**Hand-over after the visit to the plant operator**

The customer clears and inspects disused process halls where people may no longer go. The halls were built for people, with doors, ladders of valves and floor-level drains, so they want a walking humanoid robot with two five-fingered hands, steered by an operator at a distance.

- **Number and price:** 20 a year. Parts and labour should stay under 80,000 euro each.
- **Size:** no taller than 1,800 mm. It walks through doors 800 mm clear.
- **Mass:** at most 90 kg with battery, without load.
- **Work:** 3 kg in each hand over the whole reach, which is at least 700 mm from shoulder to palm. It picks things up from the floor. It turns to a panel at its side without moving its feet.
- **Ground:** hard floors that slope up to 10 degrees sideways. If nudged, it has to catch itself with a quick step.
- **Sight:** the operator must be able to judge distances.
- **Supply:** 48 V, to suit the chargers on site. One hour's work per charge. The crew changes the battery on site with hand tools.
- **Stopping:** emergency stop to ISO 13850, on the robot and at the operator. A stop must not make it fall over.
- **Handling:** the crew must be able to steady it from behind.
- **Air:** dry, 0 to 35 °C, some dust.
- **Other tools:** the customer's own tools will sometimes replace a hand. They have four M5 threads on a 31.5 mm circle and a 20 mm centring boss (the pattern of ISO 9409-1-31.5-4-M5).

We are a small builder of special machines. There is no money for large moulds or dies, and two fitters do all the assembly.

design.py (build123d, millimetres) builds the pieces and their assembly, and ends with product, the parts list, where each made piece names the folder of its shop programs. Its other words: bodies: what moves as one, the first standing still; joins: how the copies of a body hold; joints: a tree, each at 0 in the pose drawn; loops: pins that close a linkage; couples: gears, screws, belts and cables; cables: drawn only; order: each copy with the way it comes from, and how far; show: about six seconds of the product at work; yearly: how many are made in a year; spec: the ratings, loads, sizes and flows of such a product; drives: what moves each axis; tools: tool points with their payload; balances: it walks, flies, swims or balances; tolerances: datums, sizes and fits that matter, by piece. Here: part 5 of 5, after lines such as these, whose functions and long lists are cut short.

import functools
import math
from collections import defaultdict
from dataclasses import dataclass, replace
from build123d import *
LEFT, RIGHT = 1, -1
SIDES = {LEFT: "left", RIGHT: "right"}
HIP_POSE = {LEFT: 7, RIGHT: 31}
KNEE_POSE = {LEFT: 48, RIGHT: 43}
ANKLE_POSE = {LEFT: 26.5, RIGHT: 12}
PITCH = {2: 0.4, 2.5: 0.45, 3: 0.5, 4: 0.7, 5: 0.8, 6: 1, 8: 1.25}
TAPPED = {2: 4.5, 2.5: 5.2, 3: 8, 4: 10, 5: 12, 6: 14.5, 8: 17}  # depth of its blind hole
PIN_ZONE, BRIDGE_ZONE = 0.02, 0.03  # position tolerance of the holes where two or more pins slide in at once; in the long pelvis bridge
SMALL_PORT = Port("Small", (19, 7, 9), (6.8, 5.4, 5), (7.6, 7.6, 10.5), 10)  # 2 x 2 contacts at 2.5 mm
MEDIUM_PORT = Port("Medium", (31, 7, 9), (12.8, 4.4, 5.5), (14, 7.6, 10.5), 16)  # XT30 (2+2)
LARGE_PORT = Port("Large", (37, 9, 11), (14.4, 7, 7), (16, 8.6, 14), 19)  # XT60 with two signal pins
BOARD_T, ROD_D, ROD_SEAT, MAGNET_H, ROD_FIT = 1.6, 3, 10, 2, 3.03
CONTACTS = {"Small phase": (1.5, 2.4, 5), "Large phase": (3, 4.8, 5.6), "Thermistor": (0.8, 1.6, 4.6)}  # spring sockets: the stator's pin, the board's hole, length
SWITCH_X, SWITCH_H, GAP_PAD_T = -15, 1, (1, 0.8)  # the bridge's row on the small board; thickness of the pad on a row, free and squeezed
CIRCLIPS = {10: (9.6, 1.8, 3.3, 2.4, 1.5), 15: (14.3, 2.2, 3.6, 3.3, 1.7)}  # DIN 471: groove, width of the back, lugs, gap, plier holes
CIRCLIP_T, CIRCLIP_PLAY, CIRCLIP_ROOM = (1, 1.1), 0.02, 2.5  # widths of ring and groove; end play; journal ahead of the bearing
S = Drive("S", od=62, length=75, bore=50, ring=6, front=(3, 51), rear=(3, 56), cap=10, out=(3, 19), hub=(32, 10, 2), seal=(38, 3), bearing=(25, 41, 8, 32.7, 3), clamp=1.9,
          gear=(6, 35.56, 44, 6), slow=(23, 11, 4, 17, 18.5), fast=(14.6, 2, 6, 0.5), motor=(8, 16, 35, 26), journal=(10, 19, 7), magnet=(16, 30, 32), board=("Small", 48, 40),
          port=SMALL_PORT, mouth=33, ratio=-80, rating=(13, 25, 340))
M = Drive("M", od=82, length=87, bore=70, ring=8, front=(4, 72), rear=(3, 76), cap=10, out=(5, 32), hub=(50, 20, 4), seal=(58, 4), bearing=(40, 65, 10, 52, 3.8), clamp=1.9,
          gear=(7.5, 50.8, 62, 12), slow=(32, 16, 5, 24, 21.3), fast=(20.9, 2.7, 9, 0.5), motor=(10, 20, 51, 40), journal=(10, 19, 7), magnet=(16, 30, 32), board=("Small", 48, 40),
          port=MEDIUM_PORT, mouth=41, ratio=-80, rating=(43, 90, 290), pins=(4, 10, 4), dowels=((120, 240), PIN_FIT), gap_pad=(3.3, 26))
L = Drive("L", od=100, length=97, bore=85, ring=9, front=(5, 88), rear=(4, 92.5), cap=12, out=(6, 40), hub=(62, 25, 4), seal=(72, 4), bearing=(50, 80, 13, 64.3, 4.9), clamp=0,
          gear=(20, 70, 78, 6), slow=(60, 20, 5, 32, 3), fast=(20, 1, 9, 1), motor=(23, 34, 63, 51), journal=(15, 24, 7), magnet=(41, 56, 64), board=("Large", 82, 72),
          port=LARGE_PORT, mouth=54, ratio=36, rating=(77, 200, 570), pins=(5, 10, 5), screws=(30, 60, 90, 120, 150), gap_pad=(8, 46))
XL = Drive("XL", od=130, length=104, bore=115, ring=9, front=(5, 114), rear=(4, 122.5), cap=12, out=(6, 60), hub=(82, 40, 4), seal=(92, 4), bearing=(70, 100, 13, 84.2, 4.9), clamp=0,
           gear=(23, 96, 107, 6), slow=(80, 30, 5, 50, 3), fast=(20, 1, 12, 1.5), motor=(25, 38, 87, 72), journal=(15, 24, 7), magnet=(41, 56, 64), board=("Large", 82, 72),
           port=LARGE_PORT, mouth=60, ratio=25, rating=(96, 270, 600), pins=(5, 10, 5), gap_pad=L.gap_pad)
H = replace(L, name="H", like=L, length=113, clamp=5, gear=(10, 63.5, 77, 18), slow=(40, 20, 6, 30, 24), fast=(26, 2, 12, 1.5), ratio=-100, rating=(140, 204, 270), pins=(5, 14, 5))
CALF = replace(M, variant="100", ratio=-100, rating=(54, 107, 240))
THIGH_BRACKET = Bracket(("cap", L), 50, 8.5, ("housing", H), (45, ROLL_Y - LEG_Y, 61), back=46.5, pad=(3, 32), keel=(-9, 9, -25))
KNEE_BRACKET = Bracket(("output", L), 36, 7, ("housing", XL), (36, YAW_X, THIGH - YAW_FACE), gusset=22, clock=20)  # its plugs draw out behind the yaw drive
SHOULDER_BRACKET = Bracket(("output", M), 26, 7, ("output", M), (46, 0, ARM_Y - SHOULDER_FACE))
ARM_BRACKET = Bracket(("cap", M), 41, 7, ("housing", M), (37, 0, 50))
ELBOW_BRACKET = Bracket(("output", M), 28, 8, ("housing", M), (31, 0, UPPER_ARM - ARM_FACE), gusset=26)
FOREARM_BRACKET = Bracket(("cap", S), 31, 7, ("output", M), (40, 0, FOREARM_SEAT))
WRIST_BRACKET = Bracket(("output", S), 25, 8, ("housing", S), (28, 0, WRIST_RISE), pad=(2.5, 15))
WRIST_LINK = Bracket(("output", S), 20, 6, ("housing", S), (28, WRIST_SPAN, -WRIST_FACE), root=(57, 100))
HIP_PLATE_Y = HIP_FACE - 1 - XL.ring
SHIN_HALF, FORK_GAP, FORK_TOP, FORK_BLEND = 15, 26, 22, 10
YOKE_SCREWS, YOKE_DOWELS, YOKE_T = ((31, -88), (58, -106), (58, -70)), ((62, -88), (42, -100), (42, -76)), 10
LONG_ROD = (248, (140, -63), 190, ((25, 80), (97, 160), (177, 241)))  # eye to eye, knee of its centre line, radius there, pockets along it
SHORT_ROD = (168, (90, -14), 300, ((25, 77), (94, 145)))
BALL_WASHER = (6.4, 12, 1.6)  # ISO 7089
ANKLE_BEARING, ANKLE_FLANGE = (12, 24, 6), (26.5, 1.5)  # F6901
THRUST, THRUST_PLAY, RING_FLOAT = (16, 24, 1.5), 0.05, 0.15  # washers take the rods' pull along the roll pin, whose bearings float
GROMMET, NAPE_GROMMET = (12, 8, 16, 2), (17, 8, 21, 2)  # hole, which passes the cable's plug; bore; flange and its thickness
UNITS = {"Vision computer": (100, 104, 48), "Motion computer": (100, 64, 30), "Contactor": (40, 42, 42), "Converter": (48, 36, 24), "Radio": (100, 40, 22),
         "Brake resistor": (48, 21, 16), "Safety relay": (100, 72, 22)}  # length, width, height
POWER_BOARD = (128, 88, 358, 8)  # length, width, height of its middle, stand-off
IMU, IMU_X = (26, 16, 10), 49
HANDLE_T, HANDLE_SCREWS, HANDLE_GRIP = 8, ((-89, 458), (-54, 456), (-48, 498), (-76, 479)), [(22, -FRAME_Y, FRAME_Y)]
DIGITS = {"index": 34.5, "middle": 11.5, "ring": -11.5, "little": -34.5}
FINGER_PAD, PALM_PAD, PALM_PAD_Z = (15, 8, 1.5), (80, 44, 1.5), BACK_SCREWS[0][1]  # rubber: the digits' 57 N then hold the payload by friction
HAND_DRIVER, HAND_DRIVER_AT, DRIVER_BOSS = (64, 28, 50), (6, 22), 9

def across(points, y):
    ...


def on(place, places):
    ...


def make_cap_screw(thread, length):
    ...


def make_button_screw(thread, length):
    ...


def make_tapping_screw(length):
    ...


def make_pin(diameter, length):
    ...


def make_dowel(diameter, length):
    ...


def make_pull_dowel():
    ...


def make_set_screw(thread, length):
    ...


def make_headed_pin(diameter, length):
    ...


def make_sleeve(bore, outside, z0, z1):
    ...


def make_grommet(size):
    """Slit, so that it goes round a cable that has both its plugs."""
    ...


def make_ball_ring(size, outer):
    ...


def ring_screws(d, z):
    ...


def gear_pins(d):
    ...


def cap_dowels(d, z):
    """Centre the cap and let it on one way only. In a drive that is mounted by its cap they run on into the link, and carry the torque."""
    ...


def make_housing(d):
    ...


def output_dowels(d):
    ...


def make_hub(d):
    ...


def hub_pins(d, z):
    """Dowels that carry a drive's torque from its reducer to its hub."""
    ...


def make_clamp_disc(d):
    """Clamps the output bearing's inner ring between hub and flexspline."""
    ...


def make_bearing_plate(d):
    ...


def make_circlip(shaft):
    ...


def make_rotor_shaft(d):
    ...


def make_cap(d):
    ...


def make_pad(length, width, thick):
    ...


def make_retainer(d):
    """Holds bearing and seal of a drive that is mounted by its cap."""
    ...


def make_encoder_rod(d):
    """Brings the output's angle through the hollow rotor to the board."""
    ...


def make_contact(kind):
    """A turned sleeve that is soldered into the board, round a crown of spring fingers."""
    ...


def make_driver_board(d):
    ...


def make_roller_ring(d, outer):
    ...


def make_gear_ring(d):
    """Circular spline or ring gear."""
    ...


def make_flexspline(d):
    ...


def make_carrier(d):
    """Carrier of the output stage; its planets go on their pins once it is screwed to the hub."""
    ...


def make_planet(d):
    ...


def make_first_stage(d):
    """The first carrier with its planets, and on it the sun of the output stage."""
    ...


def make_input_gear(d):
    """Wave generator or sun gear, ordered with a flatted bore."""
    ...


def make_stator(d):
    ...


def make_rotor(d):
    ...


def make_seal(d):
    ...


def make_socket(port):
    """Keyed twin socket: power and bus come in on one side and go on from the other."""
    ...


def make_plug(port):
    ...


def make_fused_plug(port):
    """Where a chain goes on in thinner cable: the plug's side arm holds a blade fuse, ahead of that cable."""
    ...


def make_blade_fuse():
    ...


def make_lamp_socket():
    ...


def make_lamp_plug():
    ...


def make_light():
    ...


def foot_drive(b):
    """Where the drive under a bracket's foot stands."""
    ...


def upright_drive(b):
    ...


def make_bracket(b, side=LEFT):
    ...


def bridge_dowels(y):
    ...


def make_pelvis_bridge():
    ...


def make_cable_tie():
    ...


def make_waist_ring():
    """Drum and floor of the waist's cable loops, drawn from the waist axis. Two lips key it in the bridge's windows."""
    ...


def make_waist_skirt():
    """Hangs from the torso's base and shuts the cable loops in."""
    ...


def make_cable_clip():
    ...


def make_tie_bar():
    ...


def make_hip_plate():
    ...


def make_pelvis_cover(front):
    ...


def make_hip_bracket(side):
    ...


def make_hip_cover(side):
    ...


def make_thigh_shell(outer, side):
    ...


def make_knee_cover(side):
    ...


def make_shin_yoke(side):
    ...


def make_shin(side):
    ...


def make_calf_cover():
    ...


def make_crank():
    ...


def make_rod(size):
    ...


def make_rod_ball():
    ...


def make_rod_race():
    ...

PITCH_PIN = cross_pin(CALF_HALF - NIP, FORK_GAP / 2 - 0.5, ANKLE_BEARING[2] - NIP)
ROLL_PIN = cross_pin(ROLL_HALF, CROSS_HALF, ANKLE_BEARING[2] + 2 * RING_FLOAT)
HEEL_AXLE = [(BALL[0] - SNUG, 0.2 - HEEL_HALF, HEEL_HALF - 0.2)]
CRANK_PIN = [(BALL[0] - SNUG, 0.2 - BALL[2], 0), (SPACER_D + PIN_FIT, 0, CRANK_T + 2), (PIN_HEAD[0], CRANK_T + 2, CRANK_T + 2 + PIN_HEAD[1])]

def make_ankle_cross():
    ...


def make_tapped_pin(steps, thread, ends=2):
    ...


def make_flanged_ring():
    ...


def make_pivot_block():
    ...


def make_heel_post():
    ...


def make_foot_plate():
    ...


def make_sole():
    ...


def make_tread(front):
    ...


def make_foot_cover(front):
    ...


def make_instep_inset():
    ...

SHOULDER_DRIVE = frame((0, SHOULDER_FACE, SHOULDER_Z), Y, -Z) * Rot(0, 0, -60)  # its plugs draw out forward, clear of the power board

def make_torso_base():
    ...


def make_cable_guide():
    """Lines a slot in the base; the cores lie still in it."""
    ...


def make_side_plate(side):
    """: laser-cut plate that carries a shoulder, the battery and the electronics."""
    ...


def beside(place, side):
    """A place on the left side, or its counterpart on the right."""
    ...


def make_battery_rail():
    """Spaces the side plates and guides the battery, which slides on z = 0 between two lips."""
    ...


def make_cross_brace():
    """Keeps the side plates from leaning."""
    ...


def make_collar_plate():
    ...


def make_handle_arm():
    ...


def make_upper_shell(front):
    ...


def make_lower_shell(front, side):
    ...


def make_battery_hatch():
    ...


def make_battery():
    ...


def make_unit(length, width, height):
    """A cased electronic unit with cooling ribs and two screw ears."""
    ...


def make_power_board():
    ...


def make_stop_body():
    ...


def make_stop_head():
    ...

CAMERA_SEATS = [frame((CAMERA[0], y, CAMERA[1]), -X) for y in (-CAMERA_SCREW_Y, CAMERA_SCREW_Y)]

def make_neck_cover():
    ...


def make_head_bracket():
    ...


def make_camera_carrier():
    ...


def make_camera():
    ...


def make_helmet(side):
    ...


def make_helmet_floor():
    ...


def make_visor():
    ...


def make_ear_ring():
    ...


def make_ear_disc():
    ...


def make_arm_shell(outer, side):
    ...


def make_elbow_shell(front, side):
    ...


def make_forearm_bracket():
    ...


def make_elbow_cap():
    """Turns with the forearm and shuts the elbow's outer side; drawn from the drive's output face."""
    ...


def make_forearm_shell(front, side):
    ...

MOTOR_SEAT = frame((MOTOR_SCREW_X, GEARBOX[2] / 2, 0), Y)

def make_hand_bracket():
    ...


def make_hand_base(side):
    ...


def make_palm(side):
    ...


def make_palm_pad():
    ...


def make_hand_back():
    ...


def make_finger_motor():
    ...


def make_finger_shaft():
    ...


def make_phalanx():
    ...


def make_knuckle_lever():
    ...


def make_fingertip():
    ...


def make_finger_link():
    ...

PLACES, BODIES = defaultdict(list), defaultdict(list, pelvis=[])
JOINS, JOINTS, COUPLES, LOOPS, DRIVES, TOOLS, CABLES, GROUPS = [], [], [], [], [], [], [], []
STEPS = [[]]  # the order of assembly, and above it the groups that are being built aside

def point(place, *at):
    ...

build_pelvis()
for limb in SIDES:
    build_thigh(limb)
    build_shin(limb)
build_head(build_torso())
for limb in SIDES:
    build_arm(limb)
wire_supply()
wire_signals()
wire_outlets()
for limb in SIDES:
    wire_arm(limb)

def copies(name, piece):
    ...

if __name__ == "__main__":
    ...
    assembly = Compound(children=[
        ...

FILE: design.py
        *copies("Encoder rod S", make_encoder_rod(S)),  # Encoder rod S
        *copies("Output bearing S outer ring", make_roller_ring(S, True)),  # Output bearing S outer ring
        *copies("Output bearing S inner ring", make_roller_ring(S, False)),  # Output bearing S inner ring
        *copies("Reducer S circular spline", make_gear_ring(S)),  # Reducer S circular spline
        *copies("Reducer S flexspline", make_flexspline(S)),  # Reducer S flexspline
        *copies("Reducer S wave generator", make_input_gear(S)),  # Reducer S wave generator
        *copies("Motor S stator", make_stator(S)),  # Motor S stator
        *copies("Motor S rotor", make_rotor(S)),  # Motor S rotor
        *copies("Lip seal S", make_seal(S)),  # Lip seal S
        *copies("Housing M", make_housing(M)),  # Housing M
        *copies("Output hub M", make_hub(M)),  # Output hub M
        *copies("Bearing plate M", make_bearing_plate(M)),  # Bearing plate M
        *copies("Rotor shaft M", make_rotor_shaft(M)),  # Rotor shaft M
        *copies("Cap M", make_cap(M)),  # Cap M
        *copies("Retainer M", make_retainer(M)),  # Retainer M
        *copies("Clamp disc M", make_clamp_disc(M)),  # Clamp disc M
        *copies("Encoder rod M", make_encoder_rod(M)),  # Encoder rod M
        *copies("Output bearing M outer ring", make_roller_ring(M, True)),  # Output bearing M outer ring
        *copies("Output bearing M inner ring", make_roller_ring(M, False)),  # Output bearing M inner ring
        *copies("Reducer M circular spline", make_gear_ring(M)),  # Reducer M circular spline
        *copies("Reducer M flexspline", make_flexspline(M)),  # Reducer M flexspline
        *copies("Reducer M wave generator", make_input_gear(M)),  # Reducer M wave generator
        *copies("Reducer M100 circular spline", make_gear_ring(CALF)),  # Reducer M100 circular spline
        *copies("Reducer M100 flexspline", make_flexspline(CALF)),  # Reducer M100 flexspline
        *copies("Reducer M100 wave generator", make_input_gear(CALF)),  # Reducer M100 wave generator
        *copies("Motor M stator", make_stator(M)),  # Motor M stator
        *copies("Motor M rotor", make_rotor(M)),  # Motor M rotor
        *copies("Lip seal M", make_seal(M)),  # Lip seal M
        *copies("Housing L", make_housing(L)),  # Housing L
        *copies("Output hub L", make_hub(L)),  # Output hub L
        *copies("Bearing plate L", make_bearing_plate(L)),  # Bearing plate L
        *copies("Rotor shaft L", make_rotor_shaft(L)),  # Rotor shaft L
        *copies("Cap L", make_cap(L)),  # Cap L
        *copies("Retainer L", make_retainer(L)),  # Retainer L
        *copies("Encoder rod L", make_encoder_rod(L)),  # Encoder rod L
        *copies("Output bearing L outer ring", make_roller_ring(L, True)),  # Output bearing L outer ring
        *copies("Output bearing L inner ring", make_roller_ring(L, False)),  # Output bearing L inner ring
        *copies("Reducer L ring gear", make_gear_ring(L)),  # Reducer L ring gear
        *copies("Reducer L planet carrier", make_carrier(L)),  # Reducer L planet carrier
        *copies("Reducer L planet", make_planet(L)),  # Reducer L planet
        *copies("Reducer L first stage", make_first_stage(L)),  # Reducer L first stage
        *copies("Reducer L sun gear", make_input_gear(L)),  # Reducer L sun gear
        *copies("Motor L stator", make_stator(L)),  # Motor L stator
        *copies("Motor L rotor", make_rotor(L)),  # Motor L rotor
        *copies("Lip seal L", make_seal(L)),  # Lip seal L
        *copies("Housing XL", make_housing(XL)),  # Housing XL
        *copies("Output hub XL", make_hub(XL)),  # Output hub XL
        *copies("Bearing plate XL", make_bearing_plate(XL)),  # Bearing plate XL
        *copies("Rotor shaft XL", make_rotor_shaft(XL)),  # Rotor shaft XL
        *copies("Cap XL", make_cap(XL)),  # Cap XL
        *copies("Encoder rod XL", make_encoder_rod(XL)),  # Encoder rod XL
        *copies("Output bearing XL outer ring", make_roller_ring(XL, True)),  # Output bearing XL outer ring
        *copies("Output bearing XL inner ring", make_roller_ring(XL, False)),  # Output bearing XL inner ring
        *copies("Reducer XL ring gear", make_gear_ring(XL)),  # Reducer XL ring gear
        *copies("Reducer XL planet carrier", make_carrier(XL)),  # Reducer XL planet carrier
        *copies("Reducer XL planet", make_planet(XL)),  # Reducer XL planet
        *copies("Reducer XL first stage", make_first_stage(XL)),  # Reducer XL first stage
        *copies("Reducer XL sun gear", make_input_gear(XL)),  # Reducer XL sun gear
        *copies("Motor XL stator", make_stator(XL)),  # Motor XL stator
        *copies("Motor XL rotor", make_rotor(XL)),  # Motor XL rotor
        *copies("Lip seal XL", make_seal(XL)),  # Lip seal XL
        *copies("Housing H", make_housing(H)),  # Housing H
        *copies("Output hub H", make_hub(H)),  # Output hub H
        *copies("Bearing plate H", make_bearing_plate(H)),  # Bearing plate H
        *copies("Rotor shaft H", make_rotor_shaft(H)),  # Rotor shaft H
        *copies("Clamp disc H", make_clamp_disc(H)),  # Clamp disc H
        *copies("Encoder rod H", make_encoder_rod(H)),  # Encoder rod H
        *copies("Reducer H circular spline", make_gear_ring(H)),  # Reducer H circular spline
        *copies("Reducer H flexspline", make_flexspline(H)),  # Reducer H flexspline
        *copies("Reducer H wave generator", make_input_gear(H)),  # Reducer H wave generator
        *copies("Motor H stator", make_stator(H)),  # Motor H stator
        *copies("Motor H rotor", make_rotor(H)),  # Motor H rotor
        *copies("Rotor bearing 10 outer ring", make_ball_ring(S.journal, True)),  # Rotor bearing 10 outer ring
        *copies("Rotor bearing 10 inner ring", make_ball_ring(S.journal, False)),  # Rotor bearing 10 inner ring
        *copies("Encoder ring 30", make_sleeve(*S.magnet[:2], 0, MAGNET_H)),  # Encoder ring 30
        *copies("Small driver board", make_driver_board(S)),  # Small driver board
        *copies("Rotor bearing 15 outer ring", make_ball_ring(L.journal, True)),  # Rotor bearing 15 outer ring
        *copies("Rotor bearing 15 inner ring", make_ball_ring(L.journal, False)),  # Rotor bearing 15 inner ring
        *copies("Encoder ring 56", make_sleeve(*L.magnet[:2], 0, MAGNET_H)),  # Encoder ring 56
        *copies("Thermal pad", make_pad(*L.gap_pad, GAP_PAD_T[0])),  # Thermal pad
        *copies("Small thermal pad", make_pad(*M.gap_pad, GAP_PAD_T[0])),  # Small thermal pad
        *copies("Large driver board", make_driver_board(L)),  # Large driver board
        *copies("Encoder magnet", make_pin(ROD_D, MAGNET_H)),  # Encoder magnet
        *copies("Small socket", make_socket(SMALL_PORT)),  # Small socket
        *copies("Medium socket", make_socket(MEDIUM_PORT)),  # Medium socket
        *copies("Large socket", make_socket(LARGE_PORT)),  # Large socket
        *copies("Small plug", make_plug(SMALL_PORT)),  # Small plug
        *copies("Small end plug", make_plug(SMALL_PORT)),  # Small end plug
        *copies("Medium plug", make_plug(MEDIUM_PORT)),  # Medium plug
        *copies("Medium end plug", make_plug(MEDIUM_PORT)),  # Medium end plug
        *copies("Large plug", make_plug(LARGE_PORT)),  # Large plug
        *copies("Large end plug", make_plug(LARGE_PORT)),  # Large end plug
        *copies("Calf plug", make_plug(MEDIUM_PORT)),  # Calf plug
        *copies("Medium fused plug", make_fused_plug(MEDIUM_PORT)),  # Medium fused plug
        *copies("Large fused plug", make_fused_plug(LARGE_PORT)),  # Large fused plug
        *copies("Blade fuse 7.5 A", make_blade_fuse()),  # Blade fuse 7.5 A
        *copies("Blade fuse 15 A", make_blade_fuse()),  # Blade fuse 15 A
        *copies("Small phase socket", make_contact("Small phase")),  # Small phase socket
        *copies("Large phase socket", make_contact("Large phase")),  # Large phase socket
        *copies("Thermistor socket", make_contact("Thermistor")),  # Thermistor socket
        *copies("Circlip 10", make_circlip(10)),  # Circlip 10
        *copies("Circlip 15", make_circlip(15)),  # Circlip 15
        *copies("Light pipe", make_light()),  # Light pipe
        *copies("Cover lamp", make_light()),  # Cover lamp
        *copies("Lamp socket", make_lamp_socket()),  # Lamp socket
        *copies("Lamp plug", make_lamp_plug()),  # Lamp plug
        *copies("Pelvis bridge", make_pelvis_bridge()),  # Pelvis bridge
        *copies("Waist ring", make_waist_ring()),  # Waist ring
        *copies("Waist skirt", make_waist_skirt()),  # Waist skirt
        *copies("Cable tie", make_cable_tie()),  # Cable tie
        *copies("Cable clip", make_cable_clip()),  # Cable clip
        *copies("Tie bar", make_tie_bar()),  # Tie bar
        *copies("Hip plate", make_hip_plate()),  # Hip plate
        *copies("Pelvis cover front", make_pelvis_cover(True)),  # Pelvis cover front
        *copies("Pelvis cover rear", make_pelvis_cover(False)),  # Pelvis cover rear
        *copies("Inertial unit", make_unit(*IMU)),  # Inertial unit
        *copies("Hip bracket left", make_hip_bracket(LEFT)),  # Hip bracket left
        *copies("Hip bracket right", make_hip_bracket(RIGHT)),  # Hip bracket right
        *copies("Hip cover left", make_hip_cover(LEFT)),  # Hip cover left
        *copies("Hip cover right", make_hip_cover(RIGHT)),  # Hip cover right
        *copies("Thigh bracket left", make_bracket(THIGH_BRACKET, LEFT)),  # Thigh bracket left
        *copies("Thigh bracket right", make_bracket(THIGH_BRACKET, RIGHT)),  # Thigh bracket right
        *copies("Thigh shell outer left", make_thigh_shell(True, LEFT)),  # Thigh shell outer left
        *copies("Thigh shell outer right", make_thigh_shell(True, RIGHT)),  # Thigh shell outer right
        *copies("Thigh shell inner left", make_thigh_shell(False, LEFT)),  # Thigh shell inner left
        *copies("Thigh shell inner right", make_thigh_shell(False, RIGHT)),  # Thigh shell inner right
        *copies("Knee bracket left", make_bracket(KNEE_BRACKET, LEFT)),  # Knee bracket left
        *copies("Knee bracket right", make_bracket(KNEE_BRACKET, RIGHT)),  # Knee bracket right
        *copies("Knee cover left", make_knee_cover(LEFT)),  # Knee cover left
        *copies("Knee cover right", make_knee_cover(RIGHT)),  # Knee cover right
        *copies("Shin yoke left", make_shin_yoke(LEFT)),  # Shin yoke left
        *copies("Shin yoke right", make_shin_yoke(RIGHT)),  # Shin yoke right
        *copies("Shin left", make_shin(LEFT)),  # Shin left
        *copies("Shin right", make_shin(RIGHT)),  # Shin right
        *copies("Calf cover", make_calf_cover()),  # Calf cover
        *copies("Crank", make_crank()),  # Crank
        *copies("Long rod", make_rod(LONG_ROD)),  # Long rod
        *copies("Short rod", make_rod(SHORT_ROD)),  # Short rod
        *copies("Rod bearing race", make_rod_race()),  # Rod bearing race
        *copies("Rod bearing ball", make_rod_ball()),  # Rod bearing ball
        *copies("Crank pin", make_tapped_pin(CRANK_PIN, 6, ends=1)),  # Crank pin
        *copies("Ankle cross", make_ankle_cross()),  # Ankle cross
        *copies("Pitch pin", make_tapped_pin(PITCH_PIN, 8)),  # Pitch pin
        *copies("Roll pin", make_tapped_pin(ROLL_PIN, 8)),  # Roll pin
        *copies("Thrust washer", make_sleeve(*THRUST[:2], 0, THRUST[2])),  # Thrust washer
        *copies("Ankle bearing outer ring", make_flanged_ring()),  # Ankle bearing outer ring
        *copies("Ankle bearing inner ring", make_ball_ring(ANKLE_BEARING, False)),  # Ankle bearing inner ring
        *copies("Pivot block", make_pivot_block()),  # Pivot block
        *copies("Heel post", make_heel_post()),  # Heel post
        *copies("Heel axle", make_tapped_pin(HEEL_AXLE, 6)),  # Heel axle
        *copies("Foot plate", make_foot_plate()),  # Foot plate
        *copies("Sole", make_sole()),  # Sole
        *copies("Heel tread", make_tread(False)),  # Heel tread
        *copies("Toe tread", make_tread(True)),  # Toe tread
        *copies("Heel cover", make_foot_cover(False)),  # Heel cover
        *copies("Toe cover", make_foot_cover(True)),  # Toe cover
        *copies("Instep inset", make_instep_inset()),  # Instep inset
        *copies("Torso base", make_torso_base()),  # Torso base
        *copies("Side plate left", make_side_plate(LEFT)),  # Side plate left
        *copies("Side plate right", make_side_plate(RIGHT)),  # Side plate right
        *copies("Collar plate", make_collar_plate()),  # Collar plate
        *copies("Handle arm", make_handle_arm()),  # Handle arm
        *copies("Handle grip", make_tapped_pin(HANDLE_GRIP, 6)),  # Handle grip
        *copies("Torso shell front left", make_lower_shell(True, LEFT)),  # Torso shell front left
        *copies("Torso shell front right", make_lower_shell(True, RIGHT)),  # Torso shell front right
        *copies("Torso shell rear left", make_lower_shell(False, LEFT)),  # Torso shell rear left
        *copies("Torso shell rear right", make_lower_shell(False, RIGHT)),  # Torso shell rear right
        *copies("Chest shell", make_upper_shell(True)),  # Chest shell
        *copies("Nape shell", make_upper_shell(False)),  # Nape shell
        *copies("Battery", make_battery()),  # Battery
        *copies("Battery rail", make_battery_rail()),  # Battery rail
        *copies("Battery hatch", make_battery_hatch()),  # Battery hatch
        *copies("Cross brace", make_cross_brace()),  # Cross brace
        *copies("Safety relay", make_unit(*UNITS["Safety relay"])),  # Safety relay
        *copies("Brake resistor", make_unit(*UNITS["Brake resistor"])),  # Brake resistor
        *copies("Vision computer", make_unit(*UNITS["Vision computer"])),  # Vision computer
        *copies("Motion computer", make_unit(*UNITS["Motion computer"])),  # Motion computer
        *copies("Contactor", make_unit(*UNITS["Contactor"])),  # Contactor
        *copies("Converter", make_unit(*UNITS["Converter"])),  # Converter
        *copies("Radio", make_unit(*UNITS["Radio"])),  # Radio
        *copies("Power board", make_power_board()),  # Power board
        *copies("Board spacer", make_sleeve(3.2, 6, 0, POWER_BOARD[3])),  # Board spacer
        *copies("Stop button body", make_stop_body()),  # Stop button body
        *copies("Stop button head", make_stop_head()),  # Stop button head
        *copies("Stop button nut", make_sleeve(22, 29, -8, -2)),  # Stop button nut
        *copies("Neck cover", make_neck_cover()),  # Neck cover
        *copies("Head bracket", make_head_bracket()),  # Head bracket
        *copies("Camera carrier", make_camera_carrier()),  # Camera carrier
        *copies("Camera", make_camera()),  # Camera
        *copies("Helmet left", make_helmet(LEFT)),  # Helmet left
        *copies("Helmet right", make_helmet(RIGHT)),  # Helmet right
        *copies("Helmet floor", make_helmet_floor()),  # Helmet floor
        *copies("Visor", make_visor()),  # Visor
        *copies("Ear ring", make_ear_ring()),  # Ear ring
        *copies("Ear disc", make_ear_disc()),  # Ear disc
        *copies("Shoulder bracket", make_bracket(SHOULDER_BRACKET)),  # Shoulder bracket
        *copies("Arm bracket", make_bracket(ARM_BRACKET)),  # Arm bracket
        *copies("Arm shell outer left", make_arm_shell(True, LEFT)),  # Arm shell outer left
        *copies("Arm shell outer right", make_arm_shell(True, RIGHT)),  # Arm shell outer right
        *copies("Arm shell inner left", make_arm_shell(False, LEFT)),  # Arm shell inner left
        *copies("Arm shell inner right", make_arm_shell(False, RIGHT)),  # Arm shell inner right
        *copies("Elbow bracket", make_bracket(ELBOW_BRACKET)),  # Elbow bracket
        *copies("Elbow shell front left", make_elbow_shell(True, LEFT)),  # Elbow shell front left
        *copies("Elbow shell front right", make_elbow_shell(True, RIGHT)),  # Elbow shell front right
        *copies("Elbow shell rear left", make_elbow_shell(False, LEFT)),  # Elbow shell rear left
        *copies("Elbow shell rear right", make_elbow_shell(False, RIGHT)),  # Elbow shell rear right
        *copies("Forearm bracket", make_forearm_bracket()),  # Forearm bracket
        *copies("Elbow cap", make_elbow_cap()),  # Elbow cap
        *copies("Forearm shell front left", make_forearm_shell(True, LEFT)),  # Forearm shell front left
        *copies("Forearm shell front right", make_forearm_shell(True, RIGHT)),  # Forearm shell front right
        *copies("Forearm shell rear left", make_forearm_shell(False, LEFT)),  # Forearm shell rear left
        *copies("Forearm shell rear right", make_forearm_shell(False, RIGHT)),  # Forearm shell rear right
        *copies("Wrist bracket", make_bracket(WRIST_BRACKET)),  # Wrist bracket
        *copies("Wrist link left", make_bracket(WRIST_LINK, LEFT)),  # Wrist link left
        *copies("Wrist link right", make_bracket(WRIST_LINK, RIGHT)),  # Wrist link right
        *copies("Hand bracket", make_hand_bracket()),  # Hand bracket
        *copies("Hand base left", make_hand_base(LEFT)),  # Hand base left
        *copies("Hand base right", make_hand_base(RIGHT)),  # Hand base right
        *copies("Palm left", make_palm(LEFT)),  # Palm left
        *copies("Palm right", make_palm(RIGHT)),  # Palm right
        *copies("Hand back", make_hand_back()),  # Hand back
        *copies("Hand driver", make_unit(*HAND_DRIVER)),  # Hand driver
        *copies("Finger motor case", make_finger_motor()),  # Finger motor case
        *copies("Finger motor shaft", make_finger_shaft()),  # Finger motor shaft
        *copies("Phalanx", make_phalanx()),  # Phalanx
        *copies("Fingertip", make_fingertip()),  # Fingertip
        *copies("Finger pad", make_pad(*FINGER_PAD)),  # Finger pad
        *copies("Palm pad", make_palm_pad()),  # Palm pad
        *copies("Knuckle lever", make_knuckle_lever()),  # Knuckle lever
        *copies("Finger link", make_finger_link()),  # Finger link
        *copies("Knuckle pin", make_headed_pin(3, 12)),  # Knuckle pin
        *copies("Link pin", make_headed_pin(2, 10)),  # Link pin
        *copies("Insert M3", make_sleeve(3, 4, -6, 0)),  # Insert M3
        *copies("Grommet", make_grommet(GROMMET)),  # Grommet
        *copies("Nape grommet", make_grommet(NAPE_GROMMET)),  # Nape grommet
        *copies("Cable guide", make_cable_guide()),  # Cable guide
        *copies("Insert M5", make_sleeve(5, 6, -8, 0)),  # Insert M5
        *copies("Tapping screw 2.9x13", make_tapping_screw(13)),  # Tapping screw 2.9x13
        *copies("Dowel 2x4", make_dowel(2, 4)),  # Dowel 2x4
        *copies("Dowel 3x10", make_dowel(3, 10)),  # Dowel 3x10
        *copies("Dowel 3x20", make_dowel(3, 20)),  # Dowel 3x20
        *copies("Dowel 4x8", make_dowel(4, 8)),  # Dowel 4x8
        *copies("Dowel 4x10", make_dowel(4, 10)),  # Dowel 4x10
        *copies("Dowel 4x24", make_dowel(4, 24)),  # Dowel 4x24
        *copies("Dowel 5x10", make_dowel(5, 10)),  # Dowel 5x10
        *copies("Dowel 5x14", make_dowel(5, 14)),  # Dowel 5x14
        *copies("Dowel 6x16", make_dowel(6, 16)),  # Dowel 6x16
        *copies("Pull dowel", make_pull_dowel()),  # Pull dowel
        *copies("Set screw M3x6", make_set_screw(3, 6)),  # Set screw M3x6
        *copies("Screw M2x6", make_cap_screw(2, 6)),  # Screw M2x6
        *copies("Screw M2.5x5", make_cap_screw(2.5, 5)),  # Screw M2.5x5
        *copies("Screw M3x6", make_cap_screw(3, 6)),  # Screw M3x6
        *copies("Screw M3x8", make_cap_screw(3, 8)),  # Screw M3x8
        *copies("Screw M3x14", make_cap_screw(3, 14)),  # Screw M3x14
        *copies("Screw M3x16", make_cap_screw(3, 16)),  # Screw M3x16
        *copies("Screw M3x20", make_cap_screw(3, 20)),  # Screw M3x20
        *copies("Screw M3x25", make_cap_screw(3, 25)),  # Screw M3x25
        *copies("Screw M4x10", make_cap_screw(4, 10)),  # Screw M4x10
        *copies("Screw M4x12", make_cap_screw(4, 12)),  # Screw M4x12
        *copies("Screw M4x14", make_cap_screw(4, 14)),  # Screw M4x14
        *copies("Screw M5x12", make_cap_screw(5, 12)),  # Screw M5x12
        *copies("Screw M5x14", make_cap_screw(5, 14)),  # Screw M5x14
        *copies("Screw M5x16", make_cap_screw(5, 16)),  # Screw M5x16
        *copies("Screw M5x25", make_cap_screw(5, 25)),  # Screw M5x25
        *copies("Screw M6x14", make_cap_screw(6, 14)),  # Screw M6x14
        *copies("Screw M6x16", make_cap_screw(6, 16)),  # Screw M6x16
        *copies("Screw M6x20", make_cap_screw(6, 20)),  # Screw M6x20
        *copies("Screw M6x25", make_cap_screw(6, 25)),  # Screw M6x25
        *copies("Screw M8x40", make_cap_screw(8, 40)),  # Screw M8x40
        *copies("Button screw M3x8", make_button_screw(3, 8)),  # Button screw M3x8
        *copies("Button screw M3x16", make_button_screw(3, 16)),  # Button screw M3x16
        *copies("Button screw M4x20", make_button_screw(4, 20)),  # Button screw M4x20
        *copies("Button screw M4x30", make_button_screw(4, 30)),  # Button screw M4x30
        *copies("Button screw M5x14", make_button_screw(5, 14)),  # Button screw M5x14
        *copies("Button screw M6x12", make_button_screw(6, 12)),  # Button screw M6x12
        *copies("Button screw M8x12", make_button_screw(8, 12)),  # Button screw M8x12
        *copies("Washer M6", make_sleeve(*BALL_WASHER[:2], 0, BALL_WASHER[2])),  # Washer M6
    ])

# ================================================================ list of pieces
ANODISED, ORANGE, BRIGHT = ("aluminium 7075-T6", "#151517 anodised"), ("aluminium 7075-T6", "#f2500f anodised"), ("aluminium 7075-T6", "aluminium")
PLATE, SHEET, STEEL = ("aluminium 6061-T6", "aluminium"), ("aluminium 5052-H32", "aluminium"), ("alloy steel 42CrMo4", "blackened steel")
SPRING = ("stainless spring steel 301", "stainless steel")
STAINLESS, BRASS, RUBBER, BOARD = ("stainless steel 304", "stainless steel"), ("brass C360", "brass"), ("rubber NBR", "black rubber"), ("FR4", "green plastic")
BLACK, GREY, WHITE = ("PA12", "#19191b plastic"), ("PA12", "#85858a paint"), ("PA12", "#ececf2 paint")
HELMET, RED, SMOKED = ("resin", "#2b3242 paint"), ("PA12", "#c8300f paint"), ("resin", "#0b0c0f plastic")
MADE = {
    ANODISED: ["Housing S", "Output hub S", "Cap S", "Retainer S", "Housing M", "Output hub M", "Cap M", "Retainer M", "Housing L", "Output hub L", "Cap L", "Retainer L", "Housing XL",
        "Output hub XL", "Cap XL", "Housing H", "Output hub H", "Pelvis bridge", "Tie bar", "Hip plate", "Hip bracket left", "Hip bracket right", "Thigh bracket left", "Thigh bracket right",
        "Knee bracket left", "Knee bracket right", "Shin yoke left", "Shin yoke right", "Shin left", "Shin right", "Crank", "Pivot block", "Heel post", "Foot plate",
        "Torso base", "Collar plate", "Handle arm", "Handle grip", "Head bracket", "Shoulder bracket", "Arm bracket", "Elbow bracket", "Forearm bracket", "Wrist bracket",
        "Wrist link left", "Wrist link right", "Hand bracket"],
    BRIGHT: ["Bearing plate S", "Rotor shaft S", "Bearing plate M", "Rotor shaft M", "Bearing plate L", "Rotor shaft L", "Bearing plate XL", "Rotor shaft XL", "Bearing plate H", "Rotor shaft H",
        "Clamp disc H"],
    SPRING: ["Clamp disc S", "Clamp disc M"],
    BRASS: ["Encoder rod S", "Encoder rod M", "Encoder rod L", "Encoder rod XL", "Encoder rod H"],
    BOARD: ["Small driver board", "Large driver board", "Power board"],
    BLACK: ["Waist ring", "Waist skirt", "Hip cover left", "Hip cover right", "Thigh shell outer left", "Thigh shell outer right", "Thigh shell inner left", "Thigh shell inner right",
        "Knee cover left", "Knee cover right", "Calf cover", "Sole", "Heel cover", "Toe cover", "Instep inset", "Neck cover", "Helmet floor", "Ear disc",
        "Arm shell outer left", "Arm shell outer right", "Arm shell inner left", "Arm shell inner right", "Elbow shell front left", "Elbow shell front right",
        "Elbow shell rear left", "Elbow shell rear right", "Elbow cap", "Forearm shell front left", "Forearm shell front right", "Forearm shell rear left", "Forearm shell rear right",
        "Hand base left", "Hand base right", "Palm left", "Palm right", "Phalanx", "Fingertip", "Cable guide"],
    GREY: ["Pelvis cover front", "Pelvis cover rear", "Torso shell front left", "Torso shell front right", "Torso shell rear left", "Torso shell rear right", "Chest shell",
        "Nape shell", "Battery hatch"],
    ORANGE: ["Long rod", "Short rod"],
    STEEL: ["Ankle cross", "Pitch pin", "Roll pin", "Heel axle", "Crank pin", "Knuckle lever"],
    RUBBER: ["Heel tread", "Toe tread", "Finger pad", "Palm pad"],
    PLATE: ["Side plate left", "Side plate right", "Battery rail"],
    SHEET: ["Camera carrier", "Cross brace"],
    HELMET: ["Helmet left", "Helmet right"],
    SMOKED: ["Visor"],
    RED: ["Ear ring"],
    WHITE: ["Hand back"],
    STAINLESS: ["Finger link"],
}
PIECES = {name: {"folder": name.lower().replace(" ", "_"), "material": material, "finish": finish} for (material, finish), names in MADE.items() for name in names}


def buy(label, material, finish, grams, threads=None):
    """grams: the pieces of one bought unit with their masses; the threads are in the first."""
    for k, (name, mass) in enumerate(grams.items()):
        PIECES[name] = {"bought": label, "material": material, "finish": finish, "grams": mass} | ({"threads": threads} if threads and k == 0 else {})


def threads_at(places, thread, depth):
    return [{"male": False, "d": thread, "pitch": PITCH[thread], "from": point(p), "to": point(p, 0, 0, -depth)} for p in places]


for size, label, (stator_grams, rotor_grams) in (
        (S, "50 x 8, bore 26, 0.25 N m, 48 V 3.4 A", (85, 33)),
        (M, "70 x 10, bore 40, 0.75 N m, 48 V 7.2 A, wound for 4000 rpm", (193, 72)),
        (L, "85 x 23, bore 51, 2.4 N m, 48 V 23 A, wound for 3500 rpm", (464, 191)),
        (H, "85 x 23, bore 51, 2.4 N m, 48 V 30 A, wound for 4500 rpm", (464, 191)),
        (XL, "115 x 25, bore 72, 4.3 N m, 48 V 29 A, wound for 2500 rpm", (921, 367))):
    label = f"frameless torque motor {label}, potted in a sleeve, with thermistor and plug pins"
    buy(label, "laminated silicon steel", "copper", {f"Motor {size.name} stator": stator_grams})
    buy(label, "steel ring with neodymium magnets", "nickel", {f"Motor {size.name} rotor": rotor_grams})

for size, label, grams in (
        (S, "high-torque strain wave reducer set, size 14, ratio 80, mean 14 N m, peak 30, holes and flat to order", (45, 18, 27)),
        (M, "high-torque strain wave reducer set, size 20, ratio 80, mean 61 N m, peak 96, holes and flat to order", (130, 54, 84)),
        (CALF, "high-torque strain wave reducer set, size 20, ratio 100, mean 64 N m, peak 107, holes and flat to order", (130, 54, 84)),
        (H, "high-torque strain wave reducer set, size 25, ratio 100, mean 140 N m, peak 204, holes and flat to order", (190, 90, 140)),
        (L, "two-stage planetary reducer set 85, 36 to 1, 85 N m, peak 200, cut to order", (280, 155, 27, 80, 5)),
        (XL, "two-stage planetary reducer set 115, 25 to 1, 110 N m, peak 330, cut to order", (490, 285, 58, 175, 16))):
    members = ("ring gear", "planet carrier", "planet", "first stage", "sun gear") if size.planetary else ("circular spline", "flexspline", "wave generator")
    teeth = f", module 1, suns {size.sun}, planets {size.planet}, ring {size.gear[1]} teeth" if size.planetary else ""
    pinned = f", dowel holes within {PIN_ZONE} of their places" if size.pins else ""
    buy(label + teeth + pinned, "alloy steel", "bright steel", {f"{size.reducer} {member}": mass for member, mass in zip(members, grams)},
        size.planetary and threads_at(ring_screws(size, size.z_plate), 3, TAPPED[3]))
for size, grams in ((S, (29, 21)), (M, (93, 67)), (L, (157, 113)), (XL, (200, 150))):
    buy("crossed roller bearing {} x {} x {}, width ground to 0.02".format(*size.bearing), "bearing steel", "bright steel",
        {f"Output bearing {size.name} {ring} ring": mass for ring, mass in zip(("outer", "inner"), grams)})
    buy("radial lip seal {} x {} x {}, NBR, made to size".format(size.hub[0], *size.seal), "rubber NBR", "black rubber", {f"Lip seal {size.name}": round(math.prod(size.seal) / 60)})
for size, label, grams in ((SMALL_PORT, "2 x 2 contacts at 2.5 mm, latching, 250 V 8 A", 2), (MEDIUM_PORT, "XT30 (2+2), 500 V 15 A, peak 30 A", 3), (LARGE_PORT, "XT60 with two signal pins, 500 V 35 A, peak 60 A", 5)):
    buy(f"keyed twin socket for power and CAN, {label}, with leads", "PA6", "black plastic", {f"{size.name} socket": 1.5 * grams})
    buy(f"keyed cable plug for power and CAN, {label}, overmoulded with strain relief", "PA6", "black plastic", {f"{size.name} plug": grams})
    buy(f"keyed blanking plug with 120 ohm CAN terminator, {label}", "PA6", "#d98a1c plastic" if size is MEDIUM_PORT else "black plastic", {f"{size.name} end plug": grams})
buy("double-row ball bearing 3800-2RS, 10 x 19 x 7", "bearing steel", "bright steel", {"Rotor bearing 10 outer ring": 5, "Rotor bearing 10 inner ring": 3})
buy("double-row ball bearing 3802-2RS, 15 x 24 x 7", "bearing steel", "bright steel", {"Rotor bearing 15 outer ring": 7, "Rotor bearing 15 inner ring": 4})
buy("spherical plain bearing GEG 10 C, 10 x 22 x 12, race 7 wide, PTFE lined", "bearing steel", "bright steel", {"Rod bearing race": 8, "Rod bearing ball": 13})
buy("thrust washer 16 x 24 x 1.5, PTFE-faced bronze", "bronze", "bronze", {"Thrust washer": 3})
buy("pull dowel DIN 7979 6 x 12, hardened", "steel", "blackened steel", {"Pull dowel": 2})
buy("thermal pad 8 x 46 x 1, 6 W/mK, self-adhesive", "silicone", "grey rubber", {"Thermal pad": 1})
buy("thermal pad 3.3 x 26 x 1, 6 W/mK, self-adhesive", "silicone", "grey rubber", {"Small thermal pad": 0.23})
buy("spacer sleeve 3.2 x 6 x 8", "aluminium", "aluminium", {"Board spacer": 0.4})
buy("axial nonius encoder ring 16 x 30 x 2, 32 and 31 pole pairs", "ferrite on steel", "black", {"Encoder ring 30": 5})
buy("axial nonius encoder ring 41 x 56 x 2, 64 and 63 pole pairs", "ferrite on steel", "black", {"Encoder ring 56": 11})
buy("encoder magnet 3 x 2, diametric", "neodymium", "nickel", {"Encoder magnet": 0.1})
buy("keyed cable plug for power and CAN, XT30 (2+2), 500 V 15 A, peak 30 A, with strain relief", "PA6", "#d98a1c plastic", {"Calf plug": 3})
buy("light pipe 4 mm with lens, green", "PC", "#3dffb0 plastic", {"Light pipe": 0.1})
buy("panel LED 4 mm with lens, green, 2.1 V 20 mA, with lead", "PC", "#3dffb0 plastic", {"Cover lamp": 0.3})
buy("MMCX panel socket, 2 poles, 50 V 0.5 A, with lead", "brass", "gold", {"Lamp socket": 0.4})
buy("MMCX angled plug, 2 poles, 50 V 0.5 A", "brass", "gold", {"Lamp plug": 0.4})
for kind, amps, grams in (("Small phase", "11 A, peak 20 A", 0.1), ("Large phase", "50 A, peak 100 A", 0.45), ("Thermistor", "3 A", 0.04)):
    buy(f"solder-in pin receptacle with spring fingers, for a {CONTACTS[kind][0]} mm pin, gold plated, {amps}", "phosphor bronze", "gold", {f"{kind} socket": grams})
    PIECES[f"{kind} socket"]["flexible"] = True
for size, label, amps, grams in ((MEDIUM_PORT, "XT30 (2+2), 500 V 15 A", 7.5, 6), (LARGE_PORT, "XT60 with two signal pins, 500 V 35 A", 15, 8)):
    buy(f"keyed cable plug for power and CAN, {label}, overmoulded with a blade fuse holder and strain relief", "PA6", "black plastic", {f"{size.name} fused plug": grams})
    buy(f"low-profile MINI blade fuse, 58 V {amps} A, breaks 1 kA", "PA6", "dark grey plastic", {f"Blade fuse {amps} A": 0.4})
buy("cable tie 3.6 x 100", "PA6", "black plastic", {"Cable tie": 0.3})
buy("P-clip for a 9 mm cable", "PA6", "black plastic", {"Cable clip": 0.5})
buy("worm gear motor 12 mm with encoder, 12 V 0.6 A, 20 rpm, 0.5 N m", "steel", "blackened steel", {"Finger motor case": 30, "Finger motor shaft": 1.3}, threads_at([MOTOR_SEAT], 2, TAPPED[2]))
buy("five-channel DC servo driver with encoder inputs and terminated CAN, 48 V in, 12 V 5 x 1.5 A", "aluminium", "aluminium", {"Hand driver": 110})
buy("lithium-ion battery 13S4P, 48 V 20 Ah, with protection board, thermistor, 80 A fuse, on button, charging socket, handle and keyed 150 A plug with two 16 mm2 leads", "aluminium", "#23407a plastic", {"Battery": 5400})
buy("vision computer with heat sink and blower, 12 V 60 W", "aluminium", "aluminium", {"Vision computer": 750})
buy("real-time computer with eight CAN ports, serial port and stop input, 12 V 20 W", "aluminium", "aluminium", {"Motion computer": 260})
buy("DC contactor 80 V 150 A with precharge and mirror contact, 12 V coil", "PA6", "black plastic", {"Contactor": 190})
buy("safety relay, two two-channel inputs, one output at once and two delayed 3 s, feedback loop, 12 V 3 W", "PA6", "yellow plastic", {"Safety relay": 160})
buy("brake resistor 3.3 ohm 50 W, aluminium housed, 1200 J pulse", "aluminium", "aluminium", {"Brake resistor": 35})
buy("DC converter 48 V to 12 V 120 W", "aluminium", "aluminium", {"Converter": 110})
buy("operator radio with two-channel stop receiver, 12 V 6 W", "aluminium", "aluminium", {"Radio": 130})
buy("inertial unit with serial port, 12 V 0.5 W", "aluminium", "#c8500f paint", {"Inertial unit": 10})
buy("stereo depth camera, base 65 mm, USB 5 V 3 W", "aluminium", "dark grey plastic", {"Camera": 75}, threads_at(CAMERA_SEATS, 3, 6))
STOP_LABEL, STOP_THREAD = "emergency stop button 22 mm, 30 mm head, twist release, 2 NC in one body", {"d": 22, "pitch": 1.5}
buy(STOP_LABEL, "PA6", "black plastic", {"Stop button body": 40}, [STOP_THREAD | {"male": True, "from": [0, 0, -13], "to": [0, 0, -0.5]}])
buy(STOP_LABEL, "PA6", "grey plastic", {"Stop button nut": 4}, [STOP_THREAD | {"male": False, "from": [0, 0, -8], "to": [0, 0, -2]}])
buy(STOP_LABEL, "PA6", "red plastic", {"Stop button head": 9})
buy("grooved pin with round head ISO 8746 3 x 12", "steel", "blackened steel", {"Knuckle pin": 0.8})
buy("grooved pin with round head ISO 8746 2 x 10", "steel", "blackened steel", {"Link pin": 0.3})
buy("flanged full-complement ball bearing F6901-2RS, 12 x 24 x 6, static 2.6 kN", "bearing steel", "blackened steel", {"Ankle bearing outer ring": 9, "Ankle bearing inner ring": 4})
for name, size, grams in (("Grommet", GROMMET, 0.95), ("Nape grommet", NAPE_GROMMET, 1.8)):
    buy("slit rubber grommet for a {0} mm hole, {0} x {1}, 2 mm panel".format(*size), "rubber", "black rubber", {name: grams})
    PIECES[name]["flexible"] = True
PIECES |= {"Insert M5": {"bought": "INSERT M5x8"}, "Insert M3": {"bought": "INSERT M3x6"}}
for shaft, grams in ((10, 0.43), (15, 0.75)):
    buy(f"shaft circlip DIN 471 {shaft} x {CIRCLIP_T[0]}, groove {CIRCLIPS[shaft][0]} x {CIRCLIP_T[1]}", "spring steel", "blackened steel", {f"Circlip {shaft}": grams})
    PIECES[f"Circlip {shaft}"]["flexible"] = True
for name in [name for name in PLACES if name.startswith("Dowel ")]:
    diameter, length = map(int, name.split()[1].split("x"))
    buy(f"hardened dowel pin {diameter} m6 x {length}, steel, ISO 8734", "hardened steel", "blackened steel", {name: round(0.00785 * math.pi / 4 * diameter ** 2 * length, 2)})
# In drives and links, cap screws are tightened to 1.9 N m (M3), 4.3 (M4), 8.5 (M5), 15 (M6) and 36 (M8), button screws to 0.7 of that
for kind, standard, grade in (("Screw", "ISO4762", " 12.9"), ("Button screw", "ISO7380", " 10.9"), ("Tapping screw", "TAPPING", ""), ("Set screw", "ISO4026", ""), ("Washer", "ISO7089", "")):
    PIECES |= {name: {"bought": name.replace(kind, standard) + grade, "finish": "blackened steel"} for name in PLACES if name.startswith(kind + " ")}
PIECES["Washer M6"]["finish"] = PIECES["Button screw M6x12"]["finish"] = PIECES["Button screw M5x14"]["finish"] = "bright steel"


def dowel_tolerances():
    """Fitted dowel holes are held in position, so that reducers, drives, caps and links can be exchanged. A clamp disc is reamed with its hub."""
    inside = 2  # a hole is named by a point so deep in it
    at_output = lambda place, way=1: on(place * Pos(0, 0, way * inside), output_dowels(M))
    at_cap = lambda d, place: on(place, cap_dowels(d, -d.length - inside))
    fitted = defaultdict(list, {
        "Output hub M": at_output(Pos(), -1),
        "Crank": at_output(Pos()),
        "Shoulder bracket": at_output(Pos()) + at_output(upright_drive(SHOULDER_BRACKET)),
        "Arm bracket": at_cap(M, foot_drive(ARM_BRACKET)),
        "Elbow bracket": at_output(Pos()),
        "Forearm bracket": at_cap(S, foot_drive(FOREARM_BRACKET)) + at_output(upright_drive(FOREARM_BRACKET)),
        "Pelvis bridge": bridge_dowels(HIP_PLATE_Y - inside) + bridge_dowels(inside - HIP_PLATE_Y),
        "Hip plate": bridge_dowels(HIP_PLATE_Y + inside),
    })
    for d in (S, M, L, XL, H):
        fitted[f"Housing {d.name}"] = cap_dowels(d, d.z_cap + inside)
        fitted[f"Cap {d.base.name}"] = cap_dowels(d, d.base.z_cap - inside)
    for s, side in SIDES.items():
        fitted[f"Side plate {side}"] = at_cap(M, beside(SHOULDER_DRIVE, s))
        fitted[f"Thigh bracket {side}"] = [beside(place, s) for place in at_cap(L, foot_drive(THIGH_BRACKET))]
        fitted[f"Shin {side}"] = across(YOKE_DOWELS, -s * (SHIN_HALF - inside))
        fitted[f"Shin yoke {side}"] = across(YOKE_DOWELS, -s * (SHIN_HALF + inside))
    for d in (M, L, XL, H):
        fitted[f"Output hub {d.name}"] += hub_pins(d, d.z_bearing + inside)
    for d in (L, XL):
        fitted[f"Housing {d.name}"] += [pin * Pos(0, 0, inside - (d.od - d.bore) / 2) for pin in gear_pins(d)]
    zone = lambda name: BRIDGE_ZONE if name == "Pelvis bridge" else PIN_ZONE
    together = [[f"Output hub {d.name}", f"Clamp disc {d.name}"] for d in (M, H)]
    return {name: {"features": [{"at": point(place), "position": zone(name)} for place in places]} for name, places in fitted.items()} | {"together": together}


def stance(s):
    return HIP_POSE[s], KNEE_POSE[s], ANKLE_POSE[s]


def stride(lead, lift):
    """Half a step: the leg lead is ahead; the other one trails, or with lift swings through. Each arm swings against its leg."""
    move = {}
    for s, side in SIDES.items():
        hip, knee, ankle = ((23.5, 47, 23.5) if lift else stance(RIGHT)) if s == lead else ((40, 85, 28) if lift else stance(LEFT))
        move |= {f"{side} hip pitch": hip - HIP_POSE[s], f"{side} knee": knee - KNEE_POSE[s], f"{side} ankle pitch": ankle - ANKLE_POSE[s],
                 f"{side} shoulder pitch": 18 if lift else 6 if s == lead else 30, f"{side} shoulder roll": 6}
        move |= {f"{side} {joint}": 6 if lift and s != lead else 0 for joint in ("hip roll", "hip yaw", "ankle roll")}
    return move


def both(angles):
    return {f"{side} {joint}": angle for side in SIDES.values() for joint, angle in angles.items()}


product = {
    "name": "Walking humanoid robot",
    "yearly": 20,
    "pieces": PIECES,
    "bodies": BODIES,
    "joins": JOINS,
    "joints": JOINTS,
    "loops": LOOPS,
    "couples": COUPLES,
    "drives": DRIVES,
    "tools": TOOLS,
    "balances": True,
    "tolerances": dowel_tolerances(),
    # Rails. 48 V: battery with its 80 A fuse and 150 A plug -> power board -> two contactors in series -> power board, all in 16 mm2 with ring lugs on M5 terminals (85 A)
    #   -> eight outlets with plug-in 80 V blade fuses that break 1 kA: each hip pitch and the rest of each leg 35 A, waist 25 A (XT60, 4 mm2); each arm 15 A (XT30, 1.5 mm2); neck 7.5 A.
    #   In the hips' and legs' cables each pole's 4 mm2 are 16 cores of 0.25 mm2, which cross the waist as a flat ribbon and are soldered together in the plugs.
    #   Where a chain steps down, its plug holds a further fuse: 15 A at the knee for the ankle (XT30, 1.5 mm2), 7.5 A at the elbow for wrist and hand (8 A plugs, 0.75 mm2).
    #   A knee or hip draws 24 A at its rating and full speed, and 37 A at its peak and half speed. The controller sums the drives' currents behind each fuse and keeps them under
    #   its curve: 80 % as a mean, 110 % for 10 s, 135 % for 0.5 s, 170 % (60 A in a leg) for 0.1 s. Above 58 V a chopper behind the contactors burns 1 kW in the brake resistor.
    #   12 V 10 A: converter, fed through 5 A ahead of the contactors -> both computers and radio, and by the motion computer the inertial unit and the safety relay.
    #   5 V 0.6 A: vision computer's USB -> camera.
    # Motors. Each outlet feeds one chain of power and CAN cables, from twin socket to twin socket, with 120 ohms on the power board and at its end:
    #   waist; hip pitch; leg: hip roll, yaw, knee (all large driver boards, 30 A a phase, peak 82), both ankle cranks (small ones, 8 A, peak 15);
    #   arm: shoulder pitch, roll, arm yaw, elbow, wrist roll, pitch, yaw (small), hand driver (12 V 1.5 A for each finger motor); neck: yaw, pitch (small).
    #   A stator's three phase pins and two thermistor pins stand in spring sockets that are soldered into its board.
    # Lamps. Each board lights its cap's light pipe, or through a socket in that place and a two-pole lead the lamp in its cover (3.3 V through 220 ohms, 5 mA).
    # Sensors. Rotor encoder, output encoder and winding thermistor are read by the drive's own board. Each finger motor has a six-core cable to the hand driver: armature,
    #   and its encoder's supply, ground, A and B. The inertial unit's serial line and all eight buses end at the motion computer. The vision computer has its own blower.
    # Stop, category 1. The latching button and the radio each reach the safety relay on two channels. It tells the motion computer at once, which crouches, and after 3 s it opens
    #   both contactors, whose mirror contacts it checks. No joint has a brake: a large driver that loses its supply shorts its motor, so hips and knees only creep.
    "cables": CABLES,
    "order": GROUPS + STEPS[0],
    "show": [{"move": stride(RIGHT, True), "seconds": 0.6}, {"move": stride(LEFT, False), "seconds": 0.6},
             {"move": stride(LEFT, True), "seconds": 0.6}, {"move": stride(RIGHT, False), "seconds": 0.6},
             {"move": {"waist": -20, "neck yaw": -25, "neck pitch": 18} | both({"shoulder pitch": 75, "shoulder roll": 18, "arm yaw": -15, "elbow": -35, "wrist roll": 35, "wrist yaw": -15}
                                                                              | {name: -65 for name in DIGITS} | {"thumb": -25}), "seconds": 1.4},
             {"move": both({"shoulder roll": 3, "wrist yaw": 10, "wrist pitch": 15, "thumb": 0} | {name: 0 for name in DIGITS}), "seconds": 0.8},
             {"move": {"left shoulder pitch": 88, "right shoulder pitch": 62, "left wrist roll": -5, "right wrist roll": 75, "neck yaw": 10}, "seconds": 1},
             {"move": both({"shoulder roll": 18} | {name: -30 for name in DIGITS}), "seconds": 0.5},
             {"move": {drive["joint"]: 0 for drive in DRIVES}, "seconds": 1.4}],
    "spec": {"grams": 68000, "volts": 48},
}
